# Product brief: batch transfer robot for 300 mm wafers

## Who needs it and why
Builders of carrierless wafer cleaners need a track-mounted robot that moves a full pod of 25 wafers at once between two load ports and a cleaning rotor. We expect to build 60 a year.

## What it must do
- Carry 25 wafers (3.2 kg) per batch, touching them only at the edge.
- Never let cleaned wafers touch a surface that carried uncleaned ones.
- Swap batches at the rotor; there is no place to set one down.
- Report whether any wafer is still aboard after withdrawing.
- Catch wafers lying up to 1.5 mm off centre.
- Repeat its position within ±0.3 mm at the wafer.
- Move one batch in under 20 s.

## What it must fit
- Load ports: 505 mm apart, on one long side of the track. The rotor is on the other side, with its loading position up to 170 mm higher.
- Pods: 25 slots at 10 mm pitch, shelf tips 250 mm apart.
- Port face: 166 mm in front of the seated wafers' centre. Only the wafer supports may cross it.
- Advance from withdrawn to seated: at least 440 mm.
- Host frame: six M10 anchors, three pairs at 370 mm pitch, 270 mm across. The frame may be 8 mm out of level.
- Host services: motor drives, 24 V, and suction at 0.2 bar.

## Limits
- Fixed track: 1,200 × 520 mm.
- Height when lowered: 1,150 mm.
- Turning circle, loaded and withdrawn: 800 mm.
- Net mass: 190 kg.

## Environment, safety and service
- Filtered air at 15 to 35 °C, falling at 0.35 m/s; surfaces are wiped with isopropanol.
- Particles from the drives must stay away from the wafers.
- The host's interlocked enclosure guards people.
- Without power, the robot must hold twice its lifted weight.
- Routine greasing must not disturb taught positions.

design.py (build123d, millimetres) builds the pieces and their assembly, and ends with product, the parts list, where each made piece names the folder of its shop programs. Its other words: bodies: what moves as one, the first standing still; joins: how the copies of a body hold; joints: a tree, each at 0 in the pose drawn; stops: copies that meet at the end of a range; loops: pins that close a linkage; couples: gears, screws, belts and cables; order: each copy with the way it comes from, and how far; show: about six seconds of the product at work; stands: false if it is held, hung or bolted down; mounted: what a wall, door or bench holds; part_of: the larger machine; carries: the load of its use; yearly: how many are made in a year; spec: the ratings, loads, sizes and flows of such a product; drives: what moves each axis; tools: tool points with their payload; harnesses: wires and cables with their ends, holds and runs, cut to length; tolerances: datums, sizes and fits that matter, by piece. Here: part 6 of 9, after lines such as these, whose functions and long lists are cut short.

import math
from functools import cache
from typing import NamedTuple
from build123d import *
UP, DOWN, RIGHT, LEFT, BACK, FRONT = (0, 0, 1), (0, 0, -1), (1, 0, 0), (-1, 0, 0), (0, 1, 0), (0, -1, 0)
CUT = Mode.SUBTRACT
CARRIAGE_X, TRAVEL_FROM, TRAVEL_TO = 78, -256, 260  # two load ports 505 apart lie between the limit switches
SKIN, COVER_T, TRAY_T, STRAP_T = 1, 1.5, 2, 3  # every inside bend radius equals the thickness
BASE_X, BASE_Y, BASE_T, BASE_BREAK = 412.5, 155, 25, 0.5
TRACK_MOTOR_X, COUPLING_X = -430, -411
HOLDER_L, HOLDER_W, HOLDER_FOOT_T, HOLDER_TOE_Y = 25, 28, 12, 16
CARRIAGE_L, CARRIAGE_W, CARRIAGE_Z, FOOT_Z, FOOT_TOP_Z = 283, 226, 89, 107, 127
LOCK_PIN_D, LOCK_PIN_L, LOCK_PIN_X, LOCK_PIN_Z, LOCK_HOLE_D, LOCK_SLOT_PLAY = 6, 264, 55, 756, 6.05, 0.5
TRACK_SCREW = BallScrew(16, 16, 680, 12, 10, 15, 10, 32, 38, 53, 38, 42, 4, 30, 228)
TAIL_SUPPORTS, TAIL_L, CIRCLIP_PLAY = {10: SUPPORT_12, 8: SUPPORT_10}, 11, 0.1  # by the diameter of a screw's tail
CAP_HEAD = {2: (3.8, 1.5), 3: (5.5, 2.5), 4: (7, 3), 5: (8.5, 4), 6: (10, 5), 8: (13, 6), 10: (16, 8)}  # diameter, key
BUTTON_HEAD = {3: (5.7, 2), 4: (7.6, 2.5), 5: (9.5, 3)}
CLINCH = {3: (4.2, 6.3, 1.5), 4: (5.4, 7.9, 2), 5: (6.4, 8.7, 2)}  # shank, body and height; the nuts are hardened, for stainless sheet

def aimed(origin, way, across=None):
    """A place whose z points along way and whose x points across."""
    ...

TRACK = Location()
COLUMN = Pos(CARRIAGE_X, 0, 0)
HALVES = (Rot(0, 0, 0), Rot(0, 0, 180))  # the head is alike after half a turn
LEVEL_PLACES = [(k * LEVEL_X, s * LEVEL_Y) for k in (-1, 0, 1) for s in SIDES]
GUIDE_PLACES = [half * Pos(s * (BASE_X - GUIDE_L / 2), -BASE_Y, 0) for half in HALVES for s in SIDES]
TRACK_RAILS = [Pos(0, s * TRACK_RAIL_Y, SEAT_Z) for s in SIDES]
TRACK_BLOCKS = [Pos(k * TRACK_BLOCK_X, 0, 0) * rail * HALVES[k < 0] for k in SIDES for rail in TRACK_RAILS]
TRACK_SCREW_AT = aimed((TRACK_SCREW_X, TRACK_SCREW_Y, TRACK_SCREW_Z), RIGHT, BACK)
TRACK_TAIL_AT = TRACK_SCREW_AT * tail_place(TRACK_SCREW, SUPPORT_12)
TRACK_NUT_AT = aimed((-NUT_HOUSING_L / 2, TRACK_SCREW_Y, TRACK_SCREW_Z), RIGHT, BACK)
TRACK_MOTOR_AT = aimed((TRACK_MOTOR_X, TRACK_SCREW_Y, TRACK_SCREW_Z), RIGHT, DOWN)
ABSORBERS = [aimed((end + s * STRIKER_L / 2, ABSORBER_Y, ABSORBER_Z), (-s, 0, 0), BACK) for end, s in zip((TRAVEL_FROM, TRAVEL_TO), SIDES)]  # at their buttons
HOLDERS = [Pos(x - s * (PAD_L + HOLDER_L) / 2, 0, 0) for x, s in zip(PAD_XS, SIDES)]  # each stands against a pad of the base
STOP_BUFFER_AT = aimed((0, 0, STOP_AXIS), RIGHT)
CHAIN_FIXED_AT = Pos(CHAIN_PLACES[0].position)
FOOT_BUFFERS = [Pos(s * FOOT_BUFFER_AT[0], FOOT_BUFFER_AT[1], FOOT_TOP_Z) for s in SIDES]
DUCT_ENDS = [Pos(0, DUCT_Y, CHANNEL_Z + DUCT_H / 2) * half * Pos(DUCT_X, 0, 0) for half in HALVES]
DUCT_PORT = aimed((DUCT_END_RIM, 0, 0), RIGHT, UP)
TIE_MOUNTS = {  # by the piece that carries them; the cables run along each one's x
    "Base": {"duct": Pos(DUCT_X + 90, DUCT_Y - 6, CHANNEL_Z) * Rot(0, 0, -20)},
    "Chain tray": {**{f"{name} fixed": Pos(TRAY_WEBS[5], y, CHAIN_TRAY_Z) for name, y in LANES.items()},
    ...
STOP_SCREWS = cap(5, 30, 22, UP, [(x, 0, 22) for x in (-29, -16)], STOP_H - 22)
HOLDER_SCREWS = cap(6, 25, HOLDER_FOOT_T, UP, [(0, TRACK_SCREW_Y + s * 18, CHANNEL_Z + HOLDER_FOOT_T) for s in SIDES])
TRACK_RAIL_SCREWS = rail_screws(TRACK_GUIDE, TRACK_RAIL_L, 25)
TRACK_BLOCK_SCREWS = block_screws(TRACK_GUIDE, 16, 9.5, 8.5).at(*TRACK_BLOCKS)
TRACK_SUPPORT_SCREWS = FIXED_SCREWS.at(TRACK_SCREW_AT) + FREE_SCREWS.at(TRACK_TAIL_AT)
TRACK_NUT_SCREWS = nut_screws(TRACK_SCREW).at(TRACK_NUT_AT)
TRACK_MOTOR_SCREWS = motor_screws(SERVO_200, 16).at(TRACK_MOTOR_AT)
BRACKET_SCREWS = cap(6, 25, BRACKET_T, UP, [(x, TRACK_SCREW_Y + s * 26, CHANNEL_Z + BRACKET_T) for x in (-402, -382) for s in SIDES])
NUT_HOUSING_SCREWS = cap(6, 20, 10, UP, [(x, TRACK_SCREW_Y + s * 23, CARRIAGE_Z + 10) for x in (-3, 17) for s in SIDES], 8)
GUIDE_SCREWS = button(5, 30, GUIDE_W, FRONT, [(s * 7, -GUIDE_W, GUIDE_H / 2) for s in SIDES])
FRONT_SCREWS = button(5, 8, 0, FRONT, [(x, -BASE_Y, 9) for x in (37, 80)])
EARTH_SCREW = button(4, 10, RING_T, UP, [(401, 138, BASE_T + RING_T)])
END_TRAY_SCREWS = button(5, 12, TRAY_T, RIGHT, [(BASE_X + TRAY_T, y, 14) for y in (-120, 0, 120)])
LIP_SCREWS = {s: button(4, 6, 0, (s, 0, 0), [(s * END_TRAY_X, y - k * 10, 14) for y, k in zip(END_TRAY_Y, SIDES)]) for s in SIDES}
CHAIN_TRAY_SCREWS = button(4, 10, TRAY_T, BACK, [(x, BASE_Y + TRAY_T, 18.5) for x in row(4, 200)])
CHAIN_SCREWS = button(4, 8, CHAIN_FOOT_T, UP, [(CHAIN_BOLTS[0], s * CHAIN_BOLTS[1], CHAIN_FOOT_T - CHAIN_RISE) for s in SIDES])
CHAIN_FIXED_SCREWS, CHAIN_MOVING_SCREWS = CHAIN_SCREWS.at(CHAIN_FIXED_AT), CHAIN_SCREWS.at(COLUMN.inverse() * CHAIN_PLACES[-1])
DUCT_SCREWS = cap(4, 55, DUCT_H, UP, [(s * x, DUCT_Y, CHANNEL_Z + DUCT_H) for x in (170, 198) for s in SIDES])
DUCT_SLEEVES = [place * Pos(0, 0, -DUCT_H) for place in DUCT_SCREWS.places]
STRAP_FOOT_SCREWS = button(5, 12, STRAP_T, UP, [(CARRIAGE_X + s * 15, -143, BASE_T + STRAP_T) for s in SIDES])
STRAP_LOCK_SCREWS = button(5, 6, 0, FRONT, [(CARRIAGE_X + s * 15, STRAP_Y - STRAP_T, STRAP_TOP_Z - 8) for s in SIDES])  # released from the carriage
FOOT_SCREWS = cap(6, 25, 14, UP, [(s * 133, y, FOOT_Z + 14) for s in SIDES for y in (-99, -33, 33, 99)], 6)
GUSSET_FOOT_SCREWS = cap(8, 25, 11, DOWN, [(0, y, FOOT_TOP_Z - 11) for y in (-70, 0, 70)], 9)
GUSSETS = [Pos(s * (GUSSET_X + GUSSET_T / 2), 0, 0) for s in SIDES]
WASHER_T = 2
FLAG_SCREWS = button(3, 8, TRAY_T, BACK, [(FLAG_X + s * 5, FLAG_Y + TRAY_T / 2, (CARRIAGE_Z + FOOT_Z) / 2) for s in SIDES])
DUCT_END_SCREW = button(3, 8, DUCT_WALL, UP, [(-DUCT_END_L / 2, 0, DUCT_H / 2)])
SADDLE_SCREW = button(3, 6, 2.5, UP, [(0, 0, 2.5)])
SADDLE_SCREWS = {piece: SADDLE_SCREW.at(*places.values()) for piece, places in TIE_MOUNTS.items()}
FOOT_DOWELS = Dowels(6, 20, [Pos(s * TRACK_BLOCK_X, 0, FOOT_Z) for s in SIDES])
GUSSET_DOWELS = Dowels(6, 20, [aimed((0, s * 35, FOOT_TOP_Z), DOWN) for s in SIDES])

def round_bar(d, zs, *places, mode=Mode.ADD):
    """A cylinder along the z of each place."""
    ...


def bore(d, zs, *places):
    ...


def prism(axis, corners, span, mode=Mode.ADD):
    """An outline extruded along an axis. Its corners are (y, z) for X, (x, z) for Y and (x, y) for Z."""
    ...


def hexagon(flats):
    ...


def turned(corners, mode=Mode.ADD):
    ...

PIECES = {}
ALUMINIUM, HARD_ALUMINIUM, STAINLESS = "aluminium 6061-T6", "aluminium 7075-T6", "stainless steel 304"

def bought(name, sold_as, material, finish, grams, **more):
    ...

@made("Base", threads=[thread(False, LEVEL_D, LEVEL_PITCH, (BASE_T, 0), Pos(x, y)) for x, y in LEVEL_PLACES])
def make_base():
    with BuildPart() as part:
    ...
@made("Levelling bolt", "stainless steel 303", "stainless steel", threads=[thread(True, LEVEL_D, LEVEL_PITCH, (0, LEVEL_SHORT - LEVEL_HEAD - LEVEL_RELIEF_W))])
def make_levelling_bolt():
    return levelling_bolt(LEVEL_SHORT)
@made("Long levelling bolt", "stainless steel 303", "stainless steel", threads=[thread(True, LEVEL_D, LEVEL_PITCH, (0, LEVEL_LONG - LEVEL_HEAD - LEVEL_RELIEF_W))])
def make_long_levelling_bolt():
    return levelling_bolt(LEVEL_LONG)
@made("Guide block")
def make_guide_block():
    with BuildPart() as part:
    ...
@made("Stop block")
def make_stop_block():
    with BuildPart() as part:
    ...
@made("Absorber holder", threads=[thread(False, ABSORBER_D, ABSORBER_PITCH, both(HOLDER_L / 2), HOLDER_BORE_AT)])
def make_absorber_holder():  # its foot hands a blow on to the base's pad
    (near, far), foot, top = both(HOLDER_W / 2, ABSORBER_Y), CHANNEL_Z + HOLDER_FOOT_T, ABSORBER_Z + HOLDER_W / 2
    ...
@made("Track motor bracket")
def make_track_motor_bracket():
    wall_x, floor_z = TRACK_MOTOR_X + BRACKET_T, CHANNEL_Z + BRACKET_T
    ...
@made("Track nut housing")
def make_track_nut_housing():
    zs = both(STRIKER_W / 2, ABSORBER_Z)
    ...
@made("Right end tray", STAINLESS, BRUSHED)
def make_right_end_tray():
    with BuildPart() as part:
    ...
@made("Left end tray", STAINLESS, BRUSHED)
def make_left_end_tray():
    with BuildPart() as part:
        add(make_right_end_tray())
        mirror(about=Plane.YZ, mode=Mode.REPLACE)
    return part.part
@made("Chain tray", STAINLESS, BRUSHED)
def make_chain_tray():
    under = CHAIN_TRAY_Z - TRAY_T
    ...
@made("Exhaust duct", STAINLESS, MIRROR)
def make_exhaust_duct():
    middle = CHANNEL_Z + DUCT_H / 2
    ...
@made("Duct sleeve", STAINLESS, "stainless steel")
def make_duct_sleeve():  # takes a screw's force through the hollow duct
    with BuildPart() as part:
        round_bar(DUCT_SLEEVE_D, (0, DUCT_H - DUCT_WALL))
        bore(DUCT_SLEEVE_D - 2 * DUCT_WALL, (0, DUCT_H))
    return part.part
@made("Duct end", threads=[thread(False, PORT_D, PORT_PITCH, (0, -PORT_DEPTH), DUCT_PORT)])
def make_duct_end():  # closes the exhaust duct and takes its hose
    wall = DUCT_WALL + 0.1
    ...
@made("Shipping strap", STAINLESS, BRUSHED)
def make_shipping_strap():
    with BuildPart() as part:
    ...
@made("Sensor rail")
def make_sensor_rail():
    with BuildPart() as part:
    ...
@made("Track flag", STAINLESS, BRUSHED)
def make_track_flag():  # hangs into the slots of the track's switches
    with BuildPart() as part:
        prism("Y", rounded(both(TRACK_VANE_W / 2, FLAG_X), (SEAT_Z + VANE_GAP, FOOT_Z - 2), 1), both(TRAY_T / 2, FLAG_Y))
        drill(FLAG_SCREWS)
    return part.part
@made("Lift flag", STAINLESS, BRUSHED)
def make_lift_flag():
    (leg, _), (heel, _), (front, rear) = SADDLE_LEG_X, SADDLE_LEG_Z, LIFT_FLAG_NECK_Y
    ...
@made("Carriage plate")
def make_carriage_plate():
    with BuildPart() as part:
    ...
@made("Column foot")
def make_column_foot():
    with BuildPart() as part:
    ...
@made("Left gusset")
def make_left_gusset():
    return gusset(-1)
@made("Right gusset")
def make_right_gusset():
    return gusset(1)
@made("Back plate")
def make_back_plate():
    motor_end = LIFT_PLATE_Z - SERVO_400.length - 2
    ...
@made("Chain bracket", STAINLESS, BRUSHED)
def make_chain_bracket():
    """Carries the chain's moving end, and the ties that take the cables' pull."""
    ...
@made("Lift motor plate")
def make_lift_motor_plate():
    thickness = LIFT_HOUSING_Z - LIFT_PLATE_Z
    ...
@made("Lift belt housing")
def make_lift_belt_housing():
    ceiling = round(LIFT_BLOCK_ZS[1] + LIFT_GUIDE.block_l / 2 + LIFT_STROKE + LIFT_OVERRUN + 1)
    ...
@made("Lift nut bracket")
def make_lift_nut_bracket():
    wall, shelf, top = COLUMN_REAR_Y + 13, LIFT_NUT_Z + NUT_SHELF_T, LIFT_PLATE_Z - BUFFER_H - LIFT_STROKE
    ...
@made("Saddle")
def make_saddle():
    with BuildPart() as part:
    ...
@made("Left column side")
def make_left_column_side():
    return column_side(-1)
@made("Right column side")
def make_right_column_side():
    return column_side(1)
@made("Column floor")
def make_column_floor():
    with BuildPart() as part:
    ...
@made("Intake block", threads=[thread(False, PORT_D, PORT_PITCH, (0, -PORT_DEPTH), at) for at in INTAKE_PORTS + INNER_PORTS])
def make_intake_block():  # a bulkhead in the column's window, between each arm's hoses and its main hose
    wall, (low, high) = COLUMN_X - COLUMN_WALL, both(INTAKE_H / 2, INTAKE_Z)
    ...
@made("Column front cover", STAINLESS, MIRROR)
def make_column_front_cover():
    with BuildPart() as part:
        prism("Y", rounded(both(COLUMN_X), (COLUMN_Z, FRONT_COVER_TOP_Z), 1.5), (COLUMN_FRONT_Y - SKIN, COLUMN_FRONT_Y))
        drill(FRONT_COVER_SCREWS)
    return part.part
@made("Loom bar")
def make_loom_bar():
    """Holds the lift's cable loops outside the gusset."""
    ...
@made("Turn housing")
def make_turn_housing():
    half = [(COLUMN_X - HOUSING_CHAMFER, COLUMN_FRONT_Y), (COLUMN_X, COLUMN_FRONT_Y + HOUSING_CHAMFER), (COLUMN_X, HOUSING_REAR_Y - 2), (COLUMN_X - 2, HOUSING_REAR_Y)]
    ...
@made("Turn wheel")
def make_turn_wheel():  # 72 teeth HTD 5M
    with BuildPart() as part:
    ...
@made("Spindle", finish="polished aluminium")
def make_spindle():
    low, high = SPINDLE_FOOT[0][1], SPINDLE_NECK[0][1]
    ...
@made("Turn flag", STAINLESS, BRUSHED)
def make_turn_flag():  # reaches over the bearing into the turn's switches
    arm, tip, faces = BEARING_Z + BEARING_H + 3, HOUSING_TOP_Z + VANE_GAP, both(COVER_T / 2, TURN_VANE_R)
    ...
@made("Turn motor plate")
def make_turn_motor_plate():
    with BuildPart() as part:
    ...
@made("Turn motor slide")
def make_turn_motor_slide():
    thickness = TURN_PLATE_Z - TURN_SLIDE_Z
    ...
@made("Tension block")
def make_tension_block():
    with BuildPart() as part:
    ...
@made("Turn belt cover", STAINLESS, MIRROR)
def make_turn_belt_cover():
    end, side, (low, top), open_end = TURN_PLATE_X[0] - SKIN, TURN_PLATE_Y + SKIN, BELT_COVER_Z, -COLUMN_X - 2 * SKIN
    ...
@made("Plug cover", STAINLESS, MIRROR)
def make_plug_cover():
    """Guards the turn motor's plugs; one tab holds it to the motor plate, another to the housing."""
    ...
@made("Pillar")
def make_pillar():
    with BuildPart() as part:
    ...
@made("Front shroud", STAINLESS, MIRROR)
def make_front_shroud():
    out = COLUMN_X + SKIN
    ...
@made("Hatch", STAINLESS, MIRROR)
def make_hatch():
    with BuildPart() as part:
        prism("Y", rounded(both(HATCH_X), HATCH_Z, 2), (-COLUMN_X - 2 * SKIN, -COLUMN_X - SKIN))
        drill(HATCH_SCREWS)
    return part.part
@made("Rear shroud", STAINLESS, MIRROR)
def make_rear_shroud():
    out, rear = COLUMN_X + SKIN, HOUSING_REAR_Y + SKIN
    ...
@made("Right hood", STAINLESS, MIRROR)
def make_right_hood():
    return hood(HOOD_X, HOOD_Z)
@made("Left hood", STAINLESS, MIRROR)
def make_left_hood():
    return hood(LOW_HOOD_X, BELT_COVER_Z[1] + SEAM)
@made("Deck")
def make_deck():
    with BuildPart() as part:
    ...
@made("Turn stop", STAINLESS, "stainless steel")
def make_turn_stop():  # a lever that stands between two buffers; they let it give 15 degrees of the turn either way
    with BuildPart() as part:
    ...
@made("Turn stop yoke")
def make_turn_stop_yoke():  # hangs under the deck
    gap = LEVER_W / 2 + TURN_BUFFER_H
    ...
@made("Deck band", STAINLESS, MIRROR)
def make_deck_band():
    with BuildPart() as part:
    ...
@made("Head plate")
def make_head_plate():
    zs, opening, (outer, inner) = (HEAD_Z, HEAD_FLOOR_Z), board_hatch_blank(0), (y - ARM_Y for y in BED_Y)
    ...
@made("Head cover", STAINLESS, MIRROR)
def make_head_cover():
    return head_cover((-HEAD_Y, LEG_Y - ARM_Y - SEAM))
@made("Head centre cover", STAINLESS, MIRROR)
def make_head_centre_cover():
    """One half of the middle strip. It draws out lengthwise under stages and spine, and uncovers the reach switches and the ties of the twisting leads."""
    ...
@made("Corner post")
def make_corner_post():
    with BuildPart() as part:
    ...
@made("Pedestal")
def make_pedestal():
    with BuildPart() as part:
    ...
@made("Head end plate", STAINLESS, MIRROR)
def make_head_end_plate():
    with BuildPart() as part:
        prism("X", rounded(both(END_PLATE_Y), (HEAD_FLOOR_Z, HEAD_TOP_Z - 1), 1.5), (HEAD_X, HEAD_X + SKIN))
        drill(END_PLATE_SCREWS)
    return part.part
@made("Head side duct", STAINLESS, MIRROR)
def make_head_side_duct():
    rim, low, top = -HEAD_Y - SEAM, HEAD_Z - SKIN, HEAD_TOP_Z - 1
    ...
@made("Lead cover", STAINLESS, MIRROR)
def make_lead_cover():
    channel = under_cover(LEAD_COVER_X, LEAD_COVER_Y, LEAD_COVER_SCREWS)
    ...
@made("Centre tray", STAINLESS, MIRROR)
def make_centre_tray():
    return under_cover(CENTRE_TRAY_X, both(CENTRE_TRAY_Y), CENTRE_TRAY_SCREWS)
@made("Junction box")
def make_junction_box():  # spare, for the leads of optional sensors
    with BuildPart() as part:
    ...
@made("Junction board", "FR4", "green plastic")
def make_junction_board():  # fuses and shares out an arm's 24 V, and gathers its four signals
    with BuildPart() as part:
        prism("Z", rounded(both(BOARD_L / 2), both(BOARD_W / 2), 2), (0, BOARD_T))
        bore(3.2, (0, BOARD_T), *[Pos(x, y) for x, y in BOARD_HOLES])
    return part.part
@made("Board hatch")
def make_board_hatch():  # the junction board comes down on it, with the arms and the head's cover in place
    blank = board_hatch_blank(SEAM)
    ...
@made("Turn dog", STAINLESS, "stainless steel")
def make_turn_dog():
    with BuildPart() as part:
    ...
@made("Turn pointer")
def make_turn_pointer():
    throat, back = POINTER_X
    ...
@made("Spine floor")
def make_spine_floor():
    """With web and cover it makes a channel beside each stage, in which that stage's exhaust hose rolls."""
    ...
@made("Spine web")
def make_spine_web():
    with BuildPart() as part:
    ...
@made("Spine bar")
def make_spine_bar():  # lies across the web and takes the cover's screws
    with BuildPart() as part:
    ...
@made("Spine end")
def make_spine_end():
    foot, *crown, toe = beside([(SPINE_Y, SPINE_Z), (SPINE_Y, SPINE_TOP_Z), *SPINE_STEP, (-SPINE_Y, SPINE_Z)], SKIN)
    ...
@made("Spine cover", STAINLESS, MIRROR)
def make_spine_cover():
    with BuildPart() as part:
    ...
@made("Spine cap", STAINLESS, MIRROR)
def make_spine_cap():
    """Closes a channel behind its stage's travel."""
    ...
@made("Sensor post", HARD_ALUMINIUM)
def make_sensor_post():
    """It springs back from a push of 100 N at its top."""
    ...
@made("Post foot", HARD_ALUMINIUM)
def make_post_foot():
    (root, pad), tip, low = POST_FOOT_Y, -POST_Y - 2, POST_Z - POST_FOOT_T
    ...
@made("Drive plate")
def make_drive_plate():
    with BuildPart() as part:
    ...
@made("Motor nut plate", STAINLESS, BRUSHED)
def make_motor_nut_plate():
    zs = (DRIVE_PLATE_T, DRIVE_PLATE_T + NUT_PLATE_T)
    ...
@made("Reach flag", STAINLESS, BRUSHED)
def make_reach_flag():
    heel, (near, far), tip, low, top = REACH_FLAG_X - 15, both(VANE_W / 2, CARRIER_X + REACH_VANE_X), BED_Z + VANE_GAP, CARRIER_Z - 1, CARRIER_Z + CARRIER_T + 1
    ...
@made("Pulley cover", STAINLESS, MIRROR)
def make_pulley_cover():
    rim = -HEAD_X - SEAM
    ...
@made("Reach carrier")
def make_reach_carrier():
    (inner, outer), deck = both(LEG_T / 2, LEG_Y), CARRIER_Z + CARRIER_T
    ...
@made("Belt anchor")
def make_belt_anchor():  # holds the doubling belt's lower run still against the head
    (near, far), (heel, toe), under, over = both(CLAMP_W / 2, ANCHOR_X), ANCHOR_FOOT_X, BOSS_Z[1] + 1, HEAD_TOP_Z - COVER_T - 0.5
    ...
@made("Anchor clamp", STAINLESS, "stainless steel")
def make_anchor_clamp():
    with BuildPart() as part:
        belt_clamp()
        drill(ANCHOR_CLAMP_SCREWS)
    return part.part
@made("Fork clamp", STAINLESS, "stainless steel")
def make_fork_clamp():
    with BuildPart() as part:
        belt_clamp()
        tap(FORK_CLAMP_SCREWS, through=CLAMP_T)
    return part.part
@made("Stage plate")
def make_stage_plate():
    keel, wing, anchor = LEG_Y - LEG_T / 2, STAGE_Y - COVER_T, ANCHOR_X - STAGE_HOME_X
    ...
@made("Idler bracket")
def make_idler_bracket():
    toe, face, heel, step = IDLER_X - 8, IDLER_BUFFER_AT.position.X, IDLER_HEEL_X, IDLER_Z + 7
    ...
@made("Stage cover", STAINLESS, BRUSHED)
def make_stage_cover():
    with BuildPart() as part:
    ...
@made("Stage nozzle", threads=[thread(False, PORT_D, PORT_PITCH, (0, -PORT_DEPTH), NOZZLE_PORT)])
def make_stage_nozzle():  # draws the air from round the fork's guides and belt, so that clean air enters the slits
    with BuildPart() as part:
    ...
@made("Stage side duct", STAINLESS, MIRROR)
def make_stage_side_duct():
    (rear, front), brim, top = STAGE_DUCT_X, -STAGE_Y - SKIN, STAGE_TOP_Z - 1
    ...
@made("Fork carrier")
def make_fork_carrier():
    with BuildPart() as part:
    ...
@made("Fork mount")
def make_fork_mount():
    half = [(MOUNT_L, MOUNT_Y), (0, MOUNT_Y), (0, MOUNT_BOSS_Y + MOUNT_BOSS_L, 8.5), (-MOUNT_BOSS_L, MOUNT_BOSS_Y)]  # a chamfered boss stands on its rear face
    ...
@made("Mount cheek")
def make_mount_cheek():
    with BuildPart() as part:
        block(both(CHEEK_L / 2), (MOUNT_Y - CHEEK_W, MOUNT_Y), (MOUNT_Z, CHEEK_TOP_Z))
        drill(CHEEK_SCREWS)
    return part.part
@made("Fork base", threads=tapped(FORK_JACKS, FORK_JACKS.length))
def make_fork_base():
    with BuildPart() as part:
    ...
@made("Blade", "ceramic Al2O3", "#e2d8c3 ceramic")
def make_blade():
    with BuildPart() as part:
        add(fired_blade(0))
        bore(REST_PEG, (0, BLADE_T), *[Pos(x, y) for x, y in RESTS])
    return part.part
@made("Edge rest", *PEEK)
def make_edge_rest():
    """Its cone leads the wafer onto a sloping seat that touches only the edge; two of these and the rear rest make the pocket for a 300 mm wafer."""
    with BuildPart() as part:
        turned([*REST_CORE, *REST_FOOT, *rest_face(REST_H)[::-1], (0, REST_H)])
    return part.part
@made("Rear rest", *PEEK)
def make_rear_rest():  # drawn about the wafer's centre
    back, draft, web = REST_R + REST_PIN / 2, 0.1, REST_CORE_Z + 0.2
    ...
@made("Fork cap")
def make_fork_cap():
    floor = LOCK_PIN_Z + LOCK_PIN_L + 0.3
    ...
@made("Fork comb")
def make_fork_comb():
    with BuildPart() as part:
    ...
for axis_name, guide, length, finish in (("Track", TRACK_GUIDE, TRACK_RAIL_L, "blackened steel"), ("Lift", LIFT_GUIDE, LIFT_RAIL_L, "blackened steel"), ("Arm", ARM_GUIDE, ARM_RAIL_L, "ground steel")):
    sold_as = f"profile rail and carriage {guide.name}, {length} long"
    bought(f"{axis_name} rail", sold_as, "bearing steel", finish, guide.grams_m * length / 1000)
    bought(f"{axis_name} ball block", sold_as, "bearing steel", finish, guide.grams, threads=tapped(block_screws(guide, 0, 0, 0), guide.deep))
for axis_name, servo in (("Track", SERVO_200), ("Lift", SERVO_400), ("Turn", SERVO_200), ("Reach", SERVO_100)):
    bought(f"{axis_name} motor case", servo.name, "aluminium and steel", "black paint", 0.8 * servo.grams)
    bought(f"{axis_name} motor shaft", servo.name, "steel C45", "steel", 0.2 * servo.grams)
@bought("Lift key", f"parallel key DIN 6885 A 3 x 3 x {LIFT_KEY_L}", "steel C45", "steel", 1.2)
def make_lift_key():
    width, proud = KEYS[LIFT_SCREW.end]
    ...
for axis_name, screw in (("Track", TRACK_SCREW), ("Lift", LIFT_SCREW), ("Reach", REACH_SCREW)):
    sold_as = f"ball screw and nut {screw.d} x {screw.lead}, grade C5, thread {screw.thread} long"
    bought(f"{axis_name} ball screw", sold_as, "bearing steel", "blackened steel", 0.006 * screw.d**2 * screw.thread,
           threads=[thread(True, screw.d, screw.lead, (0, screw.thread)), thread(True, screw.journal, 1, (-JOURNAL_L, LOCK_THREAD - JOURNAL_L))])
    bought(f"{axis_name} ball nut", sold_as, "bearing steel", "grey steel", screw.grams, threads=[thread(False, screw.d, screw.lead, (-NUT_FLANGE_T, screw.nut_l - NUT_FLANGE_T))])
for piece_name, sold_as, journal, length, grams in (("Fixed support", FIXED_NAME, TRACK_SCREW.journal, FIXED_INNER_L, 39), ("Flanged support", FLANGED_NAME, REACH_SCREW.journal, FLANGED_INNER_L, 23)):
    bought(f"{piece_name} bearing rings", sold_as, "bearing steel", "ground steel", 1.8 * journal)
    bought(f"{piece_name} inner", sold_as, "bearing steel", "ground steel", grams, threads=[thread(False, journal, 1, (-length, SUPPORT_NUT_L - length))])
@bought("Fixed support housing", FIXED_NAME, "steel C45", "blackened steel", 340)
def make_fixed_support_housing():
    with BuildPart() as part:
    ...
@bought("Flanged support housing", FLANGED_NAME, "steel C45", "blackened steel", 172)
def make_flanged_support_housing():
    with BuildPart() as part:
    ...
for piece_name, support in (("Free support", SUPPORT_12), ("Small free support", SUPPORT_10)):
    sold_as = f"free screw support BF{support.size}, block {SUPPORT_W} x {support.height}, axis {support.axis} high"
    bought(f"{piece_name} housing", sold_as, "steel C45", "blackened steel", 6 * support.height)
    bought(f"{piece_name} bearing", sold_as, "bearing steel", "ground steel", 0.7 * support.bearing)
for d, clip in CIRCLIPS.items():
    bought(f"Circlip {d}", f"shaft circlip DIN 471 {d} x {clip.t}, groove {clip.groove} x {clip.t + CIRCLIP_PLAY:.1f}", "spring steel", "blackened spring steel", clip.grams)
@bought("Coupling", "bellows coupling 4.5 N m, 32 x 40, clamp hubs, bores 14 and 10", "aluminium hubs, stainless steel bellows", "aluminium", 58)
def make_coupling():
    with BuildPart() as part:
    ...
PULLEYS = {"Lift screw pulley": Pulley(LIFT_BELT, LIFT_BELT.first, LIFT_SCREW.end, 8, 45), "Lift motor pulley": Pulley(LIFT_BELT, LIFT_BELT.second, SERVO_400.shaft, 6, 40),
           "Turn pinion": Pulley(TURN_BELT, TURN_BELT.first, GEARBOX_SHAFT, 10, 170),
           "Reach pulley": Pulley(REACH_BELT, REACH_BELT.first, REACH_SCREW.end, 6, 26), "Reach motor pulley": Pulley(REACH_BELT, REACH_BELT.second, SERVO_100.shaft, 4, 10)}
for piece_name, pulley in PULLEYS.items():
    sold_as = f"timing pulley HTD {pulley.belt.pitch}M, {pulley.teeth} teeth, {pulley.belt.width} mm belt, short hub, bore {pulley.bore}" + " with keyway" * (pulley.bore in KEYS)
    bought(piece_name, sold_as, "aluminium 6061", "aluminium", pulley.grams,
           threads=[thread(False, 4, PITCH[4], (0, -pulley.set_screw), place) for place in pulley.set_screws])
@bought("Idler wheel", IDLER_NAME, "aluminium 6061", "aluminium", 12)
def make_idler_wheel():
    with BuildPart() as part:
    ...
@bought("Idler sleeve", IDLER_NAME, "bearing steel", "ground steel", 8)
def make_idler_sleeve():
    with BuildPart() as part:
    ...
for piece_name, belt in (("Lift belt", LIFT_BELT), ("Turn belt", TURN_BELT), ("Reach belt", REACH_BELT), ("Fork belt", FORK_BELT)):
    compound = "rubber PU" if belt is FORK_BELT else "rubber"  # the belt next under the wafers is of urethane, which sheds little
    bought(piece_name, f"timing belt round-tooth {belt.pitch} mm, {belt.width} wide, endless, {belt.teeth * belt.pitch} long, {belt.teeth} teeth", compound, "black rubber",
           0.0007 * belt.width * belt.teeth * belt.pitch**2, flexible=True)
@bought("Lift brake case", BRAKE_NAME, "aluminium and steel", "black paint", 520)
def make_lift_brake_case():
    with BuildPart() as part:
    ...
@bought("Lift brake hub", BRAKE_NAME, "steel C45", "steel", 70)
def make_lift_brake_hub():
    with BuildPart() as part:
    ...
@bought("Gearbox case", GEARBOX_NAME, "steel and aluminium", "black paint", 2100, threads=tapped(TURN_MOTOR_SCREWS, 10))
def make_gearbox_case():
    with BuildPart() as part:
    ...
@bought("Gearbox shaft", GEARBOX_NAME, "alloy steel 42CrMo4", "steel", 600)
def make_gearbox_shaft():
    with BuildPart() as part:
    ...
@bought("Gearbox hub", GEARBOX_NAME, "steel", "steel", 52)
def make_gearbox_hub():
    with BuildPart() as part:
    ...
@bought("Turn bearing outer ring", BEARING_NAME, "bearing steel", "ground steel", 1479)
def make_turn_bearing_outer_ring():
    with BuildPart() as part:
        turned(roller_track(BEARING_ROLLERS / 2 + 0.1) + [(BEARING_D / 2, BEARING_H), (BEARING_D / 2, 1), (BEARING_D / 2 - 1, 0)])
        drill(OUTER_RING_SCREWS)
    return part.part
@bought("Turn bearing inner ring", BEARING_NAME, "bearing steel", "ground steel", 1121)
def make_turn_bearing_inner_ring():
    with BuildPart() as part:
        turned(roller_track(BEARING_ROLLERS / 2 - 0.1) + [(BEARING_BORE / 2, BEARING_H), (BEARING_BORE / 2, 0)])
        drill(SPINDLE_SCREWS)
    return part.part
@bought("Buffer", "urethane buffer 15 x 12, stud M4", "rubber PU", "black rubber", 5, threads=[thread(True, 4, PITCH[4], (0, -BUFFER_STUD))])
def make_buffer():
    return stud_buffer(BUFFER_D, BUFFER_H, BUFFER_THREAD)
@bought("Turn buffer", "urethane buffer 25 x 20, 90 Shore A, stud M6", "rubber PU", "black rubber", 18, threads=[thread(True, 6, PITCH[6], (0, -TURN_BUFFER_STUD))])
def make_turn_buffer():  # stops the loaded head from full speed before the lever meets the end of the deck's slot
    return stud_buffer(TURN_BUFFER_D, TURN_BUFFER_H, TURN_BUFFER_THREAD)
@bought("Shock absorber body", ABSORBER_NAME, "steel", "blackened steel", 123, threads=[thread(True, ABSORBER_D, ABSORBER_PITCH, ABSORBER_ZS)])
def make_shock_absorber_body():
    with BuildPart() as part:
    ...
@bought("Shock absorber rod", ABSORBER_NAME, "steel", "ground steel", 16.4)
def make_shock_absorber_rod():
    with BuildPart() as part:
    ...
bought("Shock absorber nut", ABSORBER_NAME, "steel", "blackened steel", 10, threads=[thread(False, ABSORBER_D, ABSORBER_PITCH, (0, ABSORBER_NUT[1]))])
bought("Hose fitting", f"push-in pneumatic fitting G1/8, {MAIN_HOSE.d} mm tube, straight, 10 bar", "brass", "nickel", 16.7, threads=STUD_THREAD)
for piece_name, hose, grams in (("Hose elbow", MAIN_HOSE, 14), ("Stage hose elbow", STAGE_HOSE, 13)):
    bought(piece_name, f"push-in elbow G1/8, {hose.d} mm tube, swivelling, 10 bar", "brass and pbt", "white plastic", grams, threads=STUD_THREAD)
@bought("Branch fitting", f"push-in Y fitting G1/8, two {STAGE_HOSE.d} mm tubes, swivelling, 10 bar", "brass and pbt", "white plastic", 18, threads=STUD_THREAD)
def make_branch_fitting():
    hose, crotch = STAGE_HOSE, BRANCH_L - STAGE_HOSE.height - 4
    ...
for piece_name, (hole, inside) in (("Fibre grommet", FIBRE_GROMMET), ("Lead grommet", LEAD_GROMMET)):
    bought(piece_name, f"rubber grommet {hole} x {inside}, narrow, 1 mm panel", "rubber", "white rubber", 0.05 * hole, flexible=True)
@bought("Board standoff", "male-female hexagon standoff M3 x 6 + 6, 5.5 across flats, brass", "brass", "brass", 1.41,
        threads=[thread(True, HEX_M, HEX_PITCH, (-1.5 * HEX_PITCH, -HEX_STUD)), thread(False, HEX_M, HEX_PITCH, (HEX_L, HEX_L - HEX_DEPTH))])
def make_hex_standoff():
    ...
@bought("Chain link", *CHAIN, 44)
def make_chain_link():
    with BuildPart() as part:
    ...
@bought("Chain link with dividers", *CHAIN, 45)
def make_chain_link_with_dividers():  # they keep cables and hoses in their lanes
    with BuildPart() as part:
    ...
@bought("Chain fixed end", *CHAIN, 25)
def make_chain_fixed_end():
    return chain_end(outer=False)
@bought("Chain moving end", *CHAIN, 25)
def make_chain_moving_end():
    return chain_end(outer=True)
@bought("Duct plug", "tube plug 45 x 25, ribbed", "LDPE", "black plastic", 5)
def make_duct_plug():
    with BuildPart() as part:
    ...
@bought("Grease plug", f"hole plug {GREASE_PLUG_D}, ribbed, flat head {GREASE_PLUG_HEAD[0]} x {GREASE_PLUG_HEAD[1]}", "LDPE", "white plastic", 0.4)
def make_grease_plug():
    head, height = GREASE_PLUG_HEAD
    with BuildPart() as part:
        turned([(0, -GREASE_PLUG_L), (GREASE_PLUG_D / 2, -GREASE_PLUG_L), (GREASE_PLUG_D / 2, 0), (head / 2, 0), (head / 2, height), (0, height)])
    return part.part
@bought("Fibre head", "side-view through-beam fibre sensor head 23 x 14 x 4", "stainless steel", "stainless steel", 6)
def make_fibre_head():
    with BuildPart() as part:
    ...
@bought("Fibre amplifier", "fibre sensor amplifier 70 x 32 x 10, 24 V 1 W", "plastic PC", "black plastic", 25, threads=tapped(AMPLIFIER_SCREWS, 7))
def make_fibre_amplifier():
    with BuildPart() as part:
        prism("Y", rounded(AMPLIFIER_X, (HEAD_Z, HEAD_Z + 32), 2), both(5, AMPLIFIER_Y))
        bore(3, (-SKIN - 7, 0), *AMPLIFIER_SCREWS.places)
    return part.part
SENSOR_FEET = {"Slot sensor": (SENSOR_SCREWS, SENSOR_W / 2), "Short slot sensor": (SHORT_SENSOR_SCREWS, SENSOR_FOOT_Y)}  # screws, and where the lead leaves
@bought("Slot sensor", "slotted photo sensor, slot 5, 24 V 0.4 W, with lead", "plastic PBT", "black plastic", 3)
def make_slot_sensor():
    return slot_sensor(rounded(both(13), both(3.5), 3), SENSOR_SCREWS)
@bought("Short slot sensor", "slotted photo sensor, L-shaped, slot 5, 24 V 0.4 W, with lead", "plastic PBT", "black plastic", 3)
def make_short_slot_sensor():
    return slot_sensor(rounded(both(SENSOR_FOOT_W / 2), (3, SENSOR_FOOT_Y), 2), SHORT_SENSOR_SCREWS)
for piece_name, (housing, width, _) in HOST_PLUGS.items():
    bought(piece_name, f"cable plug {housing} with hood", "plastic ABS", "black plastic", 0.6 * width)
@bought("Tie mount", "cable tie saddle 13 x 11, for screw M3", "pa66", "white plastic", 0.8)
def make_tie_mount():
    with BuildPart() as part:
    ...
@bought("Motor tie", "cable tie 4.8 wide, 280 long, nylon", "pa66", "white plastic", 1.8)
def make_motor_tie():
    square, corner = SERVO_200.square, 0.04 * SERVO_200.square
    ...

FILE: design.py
# ================================================================ standard fasteners
# Screws are stainless, class 70. Those of drives, guides and forks are set with a low-outgassing threadlocker.
@cache
def make_cap_screw(d, length):
    head, key = CAP_HEAD[d]
    with BuildPart() as part:
        turned([(0, -length), (0.39 * d, -length), (d / 2, 0.11 * d - length), (d / 2, 0), (head / 2, 0), (head / 2, 0.9 * d), (head / 2 - 0.1 * d, d), (0, d)])
        prism("Z", hexagon(key), (0.45 * d, d), CUT)
    return part.part


@cache
def make_button_screw(d, length):
    head, key = BUTTON_HEAD[d]
    with BuildPart() as part:
        with BuildSketch(Plane.XZ):
            with BuildLine():
                Polyline((0.42 * d, 0.55 * d), (0, 0.55 * d), (0, -length), (0.39 * d, -length), (d / 2, 0.11 * d - length), (d / 2, 0), (head / 2, 0), (head / 2, 0.08 * d))
                RadiusArc((0.42 * d, 0.55 * d), (head / 2, 0.08 * d), d)
            make_face()
        revolve(axis=Axis.Z)
        prism("Z", hexagon(key), (0.22 * d, d), CUT)
    return part.part


@cache
def make_set_screw(d, length):
    with BuildPart() as part:
        turned([(0, -length), (0.39 * d, -length), (d / 2, 0.11 * d - length), (d / 2, 0), (0, 0)])
        prism("Z", hexagon(d / 2), (-1.5, 0), CUT)
    return part.part


@cache
def make_nut(d, flats, height):
    with BuildPart() as part:
        prism("Z", hexagon(flats), (0, height))
        turned([(d / 2, 0), (0.49 * flats, 0), (0.6 * flats, 0.065 * flats), (0.6 * flats, height - 0.065 * flats), (0.49 * flats, height), (d / 2, height)], Mode.INTERSECT)
    return part.part


@cache
def make_washer():
    with BuildPart() as part:
        round_bar(20, (0, WASHER_T))
        bore(10.5, (0, WASHER_T))
    return part.part


@cache
def make_clinch_nut(d):
    shank, body, height = CLINCH[d]
    with BuildPart() as part:
        turned([(d / 2, -0.9), (shank / 2, -0.9), (shank / 2, 0), (body / 2, 0), (body / 2, height), (d / 2, height)])
    return part.part


@cache
def make_dowel(d, length):
    with BuildPart() as part:
        round_bar(d + 0.01, (0, length))  # m6
        chamfer(part.edges().filter_by(GeomType.CIRCLE), 0.1 * d)
    return part.part


@bought("Lock pin", f"ground stainless steel rod {LOCK_PIN_D} f7, {LOCK_PIN_L} long, ends chamfered", STAINLESS, "ground stainless steel", 59)
def make_lock_pin():
    with BuildPart() as part:
        round_bar(LOCK_PIN_D - 0.02, (0, LOCK_PIN_L))
        chamfer(part.edges().filter_by(GeomType.CIRCLE), 1)
    return part.part

def standard(name, sold_as):
    PIECES[name] = {"bought": sold_as, "finish": "stainless steel"}
    return name


for piece_name, sold_as in (("Lock nut", "ISO4035 M20x1.5"), ("Washer", "ISO7089 M10")):
    standard(piece_name, sold_as)


# ================================================================ fitting: every copy's place and body, in the order of assembly
PLACES, BODIES, JOINS, JOINTS, LOOPS, COUPLES, STOPS, DRIVES, TOOLS, MATES, CARRIES = {}, {"track": []}, [], [], [], [], [], [], [], [], []
SADDLES, SWITCHES, LINKS = {}, {}, []


def fit(piece, body, *places):
    """Adds copies of a piece to a body, and gives their names."""
    there = PLACES.setdefault(piece, [])
    names = [f"{piece}-{len(there) + k + 1}" for k in range(len(places))]
    there.extend(places)
    BODIES.setdefault(body, []).extend(names)
    return names


def point(frame, *at):
    return [round(v, 3) for v in (frame * Pos(*at or (0, 0, 0))).position]


def way(frame, side=UP):
    return [round(v, 6) for v in (frame * Pos(*side)).position - frame.position]


def keyed(at, pulley):
    """A shaft's place, turned about its axis until its key lies in the pulley's keyway."""
    return aimed(at.position, way(at), way(pulley, RIGHT))


def put(copies, side=UP, travel=40):
    return [{"put": copies, "from": list(side), "travel": travel}]


def group(name, steps, side=UP, travel=60):
    """Builds a sub-assembly aside and puts it in."""
    return [{"group": name, "steps": steps}] + put([f"@{name}"], side, travel)


def screw_in(body, frame, *patterns, clear=2):
    steps = []
    for screws in patterns:
        size = f"M{screws.d}x{screws.length}"
        piece = standard(f"{screws.head} screw {size}", f"{'ISO4762' if screws.head == 'Cap' else 'ISO7380'} {size}")
        places = screws.at(frame).places
        steps += put(fit(piece, body, *places), way(places[0]), screws.length + screws.sink + clear)
    return steps


def mount(piece, body, frame, side, *patterns, travel=40):
    """Puts a piece on from that side of its frame and screws it down."""
    return put(fit(piece, body, frame), way(frame, side), travel) + screw_in(body, frame, *patterns)


def clinched(piece, body, frame, side, t, *patterns, travel=40):
    """Presses a nut into the far face of a sheet for each of these screws, and puts the sheet on."""
    steps = mount(piece, body, frame, UP)
    for screws in patterns:
        places = [at * Pos(0, 0, -screws.grip - t) * Rot(180, 0, 0) for at in screws.at(frame).places]
        nuts = fit(standard(f"Clinch nut M{screws.d}", f"CLINCH M{screws.d}"), body, *places)
        JOINS.extend([nut, last(piece), "press"] for nut in nuts)
        steps += put(nuts, way(places[0]), 10)
    return group(piece.lower(), steps, way(frame, side), travel)


def last(piece, back=0):
    return f"{piece}-{len(PLACES[piece]) - back}"


def joint(name, kind, on, moves, frame, axis=UP, span=None, **more):
    JOINTS.append({"name": name, "type": kind, "on": on, "moves": moves, "at": point(frame), "axis": way(frame, axis), **({"range": list(span)} if span else {}), **more})


def guides(axis_name, fixed, moving, frame, rails, screws, blocks, travel):
    """Two rails, screwed down; then a pair of blocks runs on from each end."""
    steps = put(fit(f"{axis_name} rail", fixed, *[frame * rail for rail in rails]), way(frame * rails[0])) + screw_in(fixed, frame, screws.at(*rails))
    for pair, side in zip((blocks[:2], blocks[2:]), (LEFT, RIGHT)):
        steps += put(fit(f"{axis_name} ball block", moving, *pair), way(frame * rails[0], side), travel)
    return steps


def ball_screw(axis_name, screw, slide, on, rotor, moving, at, nut_at):
    """Screw and nut as they are sold; the screw turns with the slide that it drives."""
    copies = fit(f"{axis_name} ball screw", rotor, at) + fit(f"{axis_name} ball nut", moving, nut_at)
    joint(rotor, "hinge", on, rotor, at)
    along = Vector(way(at)).dot(Vector(next(j["axis"] for j in JOINTS if j["name"] == slide)))
    COUPLES.append({"follows": rotor, "drive": slide, "ratio": -along * 360 / screw.lead, "between": copies, "unit": True})
    return put(copies)


def fixed_support(piece, on, rotor, at):
    return put(fit(f"{piece} housing", on, at) + fit(f"{piece} bearing rings", on, at) + fit(f"{piece} inner", rotor, at), way(at, DOWN), 110)


def free_support(piece, screw, on, rotor, at):
    """The bearing slides onto the screw's tail, and a circlip holds it against the shoulder."""
    steps = put(fit(f"{piece} housing", on, at) + fit(f"{piece} bearing", rotor, at), way(at), 30)
    steps += mount(f"Circlip {screw.tail}", rotor, at * Pos(0, 0, TAIL_SUPPORTS[screw.tail].bearing_w / 2), UP, travel=12)
    JOINS.append([last(f"Circlip {screw.tail}"), BODIES[rotor][0], "snap"])
    return steps


def motor(axis_name, on, rotor, at, pulley=None):
    return put(fit(f"{axis_name} motor case", on, at) + fit(f"{axis_name} motor shaft", rotor, at if pulley is None else keyed(at, pulley)), way(at, DOWN), 32)


def set_screws_in(body, d, length, *places):
    return put(fit(standard(f"Set screw M{d}x{length}", f"ISO4026 M{d}x{length}"), body, *places), way(places[0]), length + 1)


def pulley_on(piece, body, at, travel=60):
    pulley = PULLEYS[piece]
    steps = put(fit(piece, body, at), way(at), travel)
    for place in pulley.set_screws:
        steps += set_screws_in(body, 4, pulley.set_screw, at * place)
    return steps


def belt_on(piece, body, at):
    return [{"put": fit(piece, body, at), "in_place": "wound"}]  # an endless belt is slipped over its pulleys while slack, and then tensioned


def end_stops(slide, body, places, meets):
    steps = []
    for at, end in zip(places, next(j["range"] for j in JOINTS if j["name"] == slide)):
        steps += mount("Stop block", body, at, UP, STOP_SCREWS) + mount("Buffer", body, at * STOP_BUFFER_AT, UP, travel=8)
        STOPS.append({"joint": slide, "at": end, "between": [meets, last("Buffer")]})
    return steps


def tie_mounts(piece, body, frame, of=""):
    steps = []
    for name, at in TIE_MOUNTS[piece].items():
        steps += mount("Tie mount", body, frame * at, UP, SADDLE_SCREW, travel=10)
        SADDLES[name + of] = last("Tie mount"), frame * at
    return steps


def dowel_in(body, frame, dowels, piece):
    """Presses pins into the piece that was put last of that name."""
    size = f"{dowels.d}x{dowels.length}"
    pins = fit(standard(f"Dowel {size}", f"ISO2338 {size}"), body, *[place * Pos(0, 0, -dowels.length / 2) for place in dowels.at(frame).places])
    JOINS.extend([pin, last(piece), "press"] for pin in pins)
    return put(pins, way(frame * dowels.places[0]), dowels.length)


def switches(unit, body, frame, places, piece="Slot sensor"):
    steps, (screws, outlet) = [], SENSOR_FEET[piece]
    for at in places:
        steps += mount(piece, body, frame * at, UP, screws, travel=15)
        SWITCHES.setdefault(unit, []).append((last(piece), frame * at * Pos(0, outlet)))
    return steps


def grommet_in(piece, at, panel):
    copies = fit(piece, "head", at)
    JOINS.append([*copies, last(panel), "snap"])
    return put(copies, way(at), 10)


def drive(name, axis_name, rated, peak, speed, brake=False):
    DRIVES.append({"joint": name, "by": [last(f"{axis_name} motor case"), last(f"{axis_name} motor shaft")], "rated": rated, "peak": peak, "speed": speed, "brake": brake})

def fit_track():
    joint("travel", "slide", "track", "carriage", COLUMN * Pos(0, 0, CARRIAGE_Z), RIGHT, (TRAVEL_FROM - CARRIAGE_X, TRAVEL_TO - CARRIAGE_X))
    steps = [{"put": fit("Base", "track", TRACK)}]
    for k, (x, y) in enumerate(LEVEL_PLACES, 1):
        bolt = put(fit("Long levelling bolt" if k == 1 else "Levelling bolt", "track", Pos(x, y, 0)))
        steps += group(f"leveller {k}", bolt + put(fit("Lock nut", "track", Pos(x, y, BASE_T)), DOWN))
    for k, (holder, at) in enumerate(zip(HOLDERS, ABSORBERS), 1):
        face = at * Pos(0, 0, HOLDER_L / 2 - abs(holder.position.X - at.position.X))
        stop = mount("Absorber holder", "track", holder, UP) + put(fit("Shock absorber body", "track", at) + fit("Shock absorber rod", "track", at) + fit("Shock absorber nut", "track", face), way(at), 70)
        steps += group(f"track stop {k}", stop) + screw_in("track", holder, HOLDER_SCREWS)
        STOPS.append({"joint": "travel", "at": (TRAVEL_FROM, TRAVEL_TO)[k - 1] - CARRIAGE_X, "between": ["Track nut housing-1", last("Shock absorber rod")]})
    steps += guides("Track", "track", "carriage", TRACK, TRACK_RAILS, TRACK_RAIL_SCREWS, [COLUMN * at for at in TRACK_BLOCKS], 450)
    steps += group("track screw",
                   ball_screw("Track", TRACK_SCREW, "travel", "track", "track screw", "carriage", TRACK_SCREW_AT, COLUMN * TRACK_NUT_AT)
                   + mount("Track nut housing", "carriage", COLUMN, RIGHT, TRACK_NUT_SCREWS, travel=320)
                   + fixed_support("Fixed support", "track", "track screw", TRACK_SCREW_AT)
                   + free_support("Free support", TRACK_SCREW, "track", "track screw", TRACK_TAIL_AT))
    steps += screw_in("track", TRACK, TRACK_SUPPORT_SCREWS)
    steps += mount("Track motor bracket", "track", TRACK, LEFT, BRACKET_SCREWS)
    steps += put(fit("Coupling", "track screw", Pos(COUPLING_X - TRACK_MOTOR_X, 0, 0) * TRACK_MOTOR_AT), LEFT, 60)
    steps += motor("Track", "track", "track screw", TRACK_MOTOR_AT) + screw_in("track", TRACK, TRACK_MOTOR_SCREWS)
    JOINS.extend([last("Coupling"), last(shaft), "clamp"] for shaft in ("Track ball screw", "Track motor shaft"))
    drive("travel", "Track", 225, 670, 600)  # 0.64 and 1.9 N m on a lead of 16, at 90%
    duct = mount("Exhaust duct", "track", TRACK, UP) + mount("Duct plug", "track", DUCT_ENDS[1], RIGHT, travel=15)
    JOINS.append([last("Duct plug"), last("Exhaust duct"), "press"])
    duct += mount("Duct end", "track", DUCT_ENDS[0], RIGHT, DUCT_END_SCREW) + mount("Hose fitting", "track", DUCT_ENDS[0] * DUCT_PORT, UP)
    steps += put(fit("Duct sleeve", "track", *DUCT_SLEEVES)) + group("exhaust duct", duct) + screw_in("track", TRACK, DUCT_SCREWS)
    for at in GUIDE_PLACES:
        steps += mount("Guide block", "track", at, FRONT, GUIDE_SCREWS)
    steps += clinched("Right end tray", "track", TRACK, RIGHT, TRAY_T, LIP_SCREWS[1], SADDLE_SCREWS["Right end tray"]) + screw_in("track", TRACK, END_TRAY_SCREWS, LIP_SCREWS[1])
    steps += clinched("Left end tray", "track", TRACK, LEFT, TRAY_T, LIP_SCREWS[-1]) + screw_in("track", TRACK, END_TRAY_SCREWS.at(HALVES[1]), LIP_SCREWS[-1])
    steps += clinched("Chain tray", "track", TRACK, BACK, TRAY_T, CHAIN_FIXED_SCREWS, SADDLE_SCREWS["Chain tray"]) + screw_in("track", TRACK, CHAIN_TRAY_SCREWS)
    steps += tie_mounts("Chain tray", "track", TRACK) + tie_mounts("Right end tray", "track", TRACK)
    steps += mount("Chain fixed end", "track", CHAIN_FIXED_AT, UP, CHAIN_SCREWS) + tie_mounts("Base", "track", TRACK) + screw_in("track", TRACK, FRONT_SCREWS, EARTH_SCREW)
    return steps + clinched("Shipping strap", "track", TRACK, UP, STRAP_T, STRAP_LOCK_SCREWS) + screw_in("track", TRACK, STRAP_FOOT_SCREWS, STRAP_LOCK_SCREWS)


def fit_carriage():
    steps = mount("Carriage plate", "carriage", COLUMN, UP, TRACK_BLOCK_SCREWS, NUT_HOUSING_SCREWS) + mount("Track flag", "carriage", COLUMN, BACK, FLAG_SCREWS)
    steps += dowel_in("carriage", COLUMN, FOOT_DOWELS, "Carriage plate")
    stand = mount("Column foot", "carriage", COLUMN, UP) + put(fit("Buffer", "carriage", *[COLUMN * at for at in FOOT_BUFFERS]))
    STOPS.append({"joint": "lift", "at": 0, "between": ["Column floor-1", last("Buffer")]})
    for piece, at in zip(("Left gusset", "Right gusset"), GUSSETS):
        stand += group(piece.lower(), mount(piece, "carriage", COLUMN * at, UP) + dowel_in("carriage", COLUMN * at, GUSSET_DOWELS, piece))
        stand += screw_in("carriage", COLUMN * at, GUSSET_FOOT_SCREWS)
    return steps + group("stand", stand) + screw_in("carriage", COLUMN, FOOT_SCREWS)
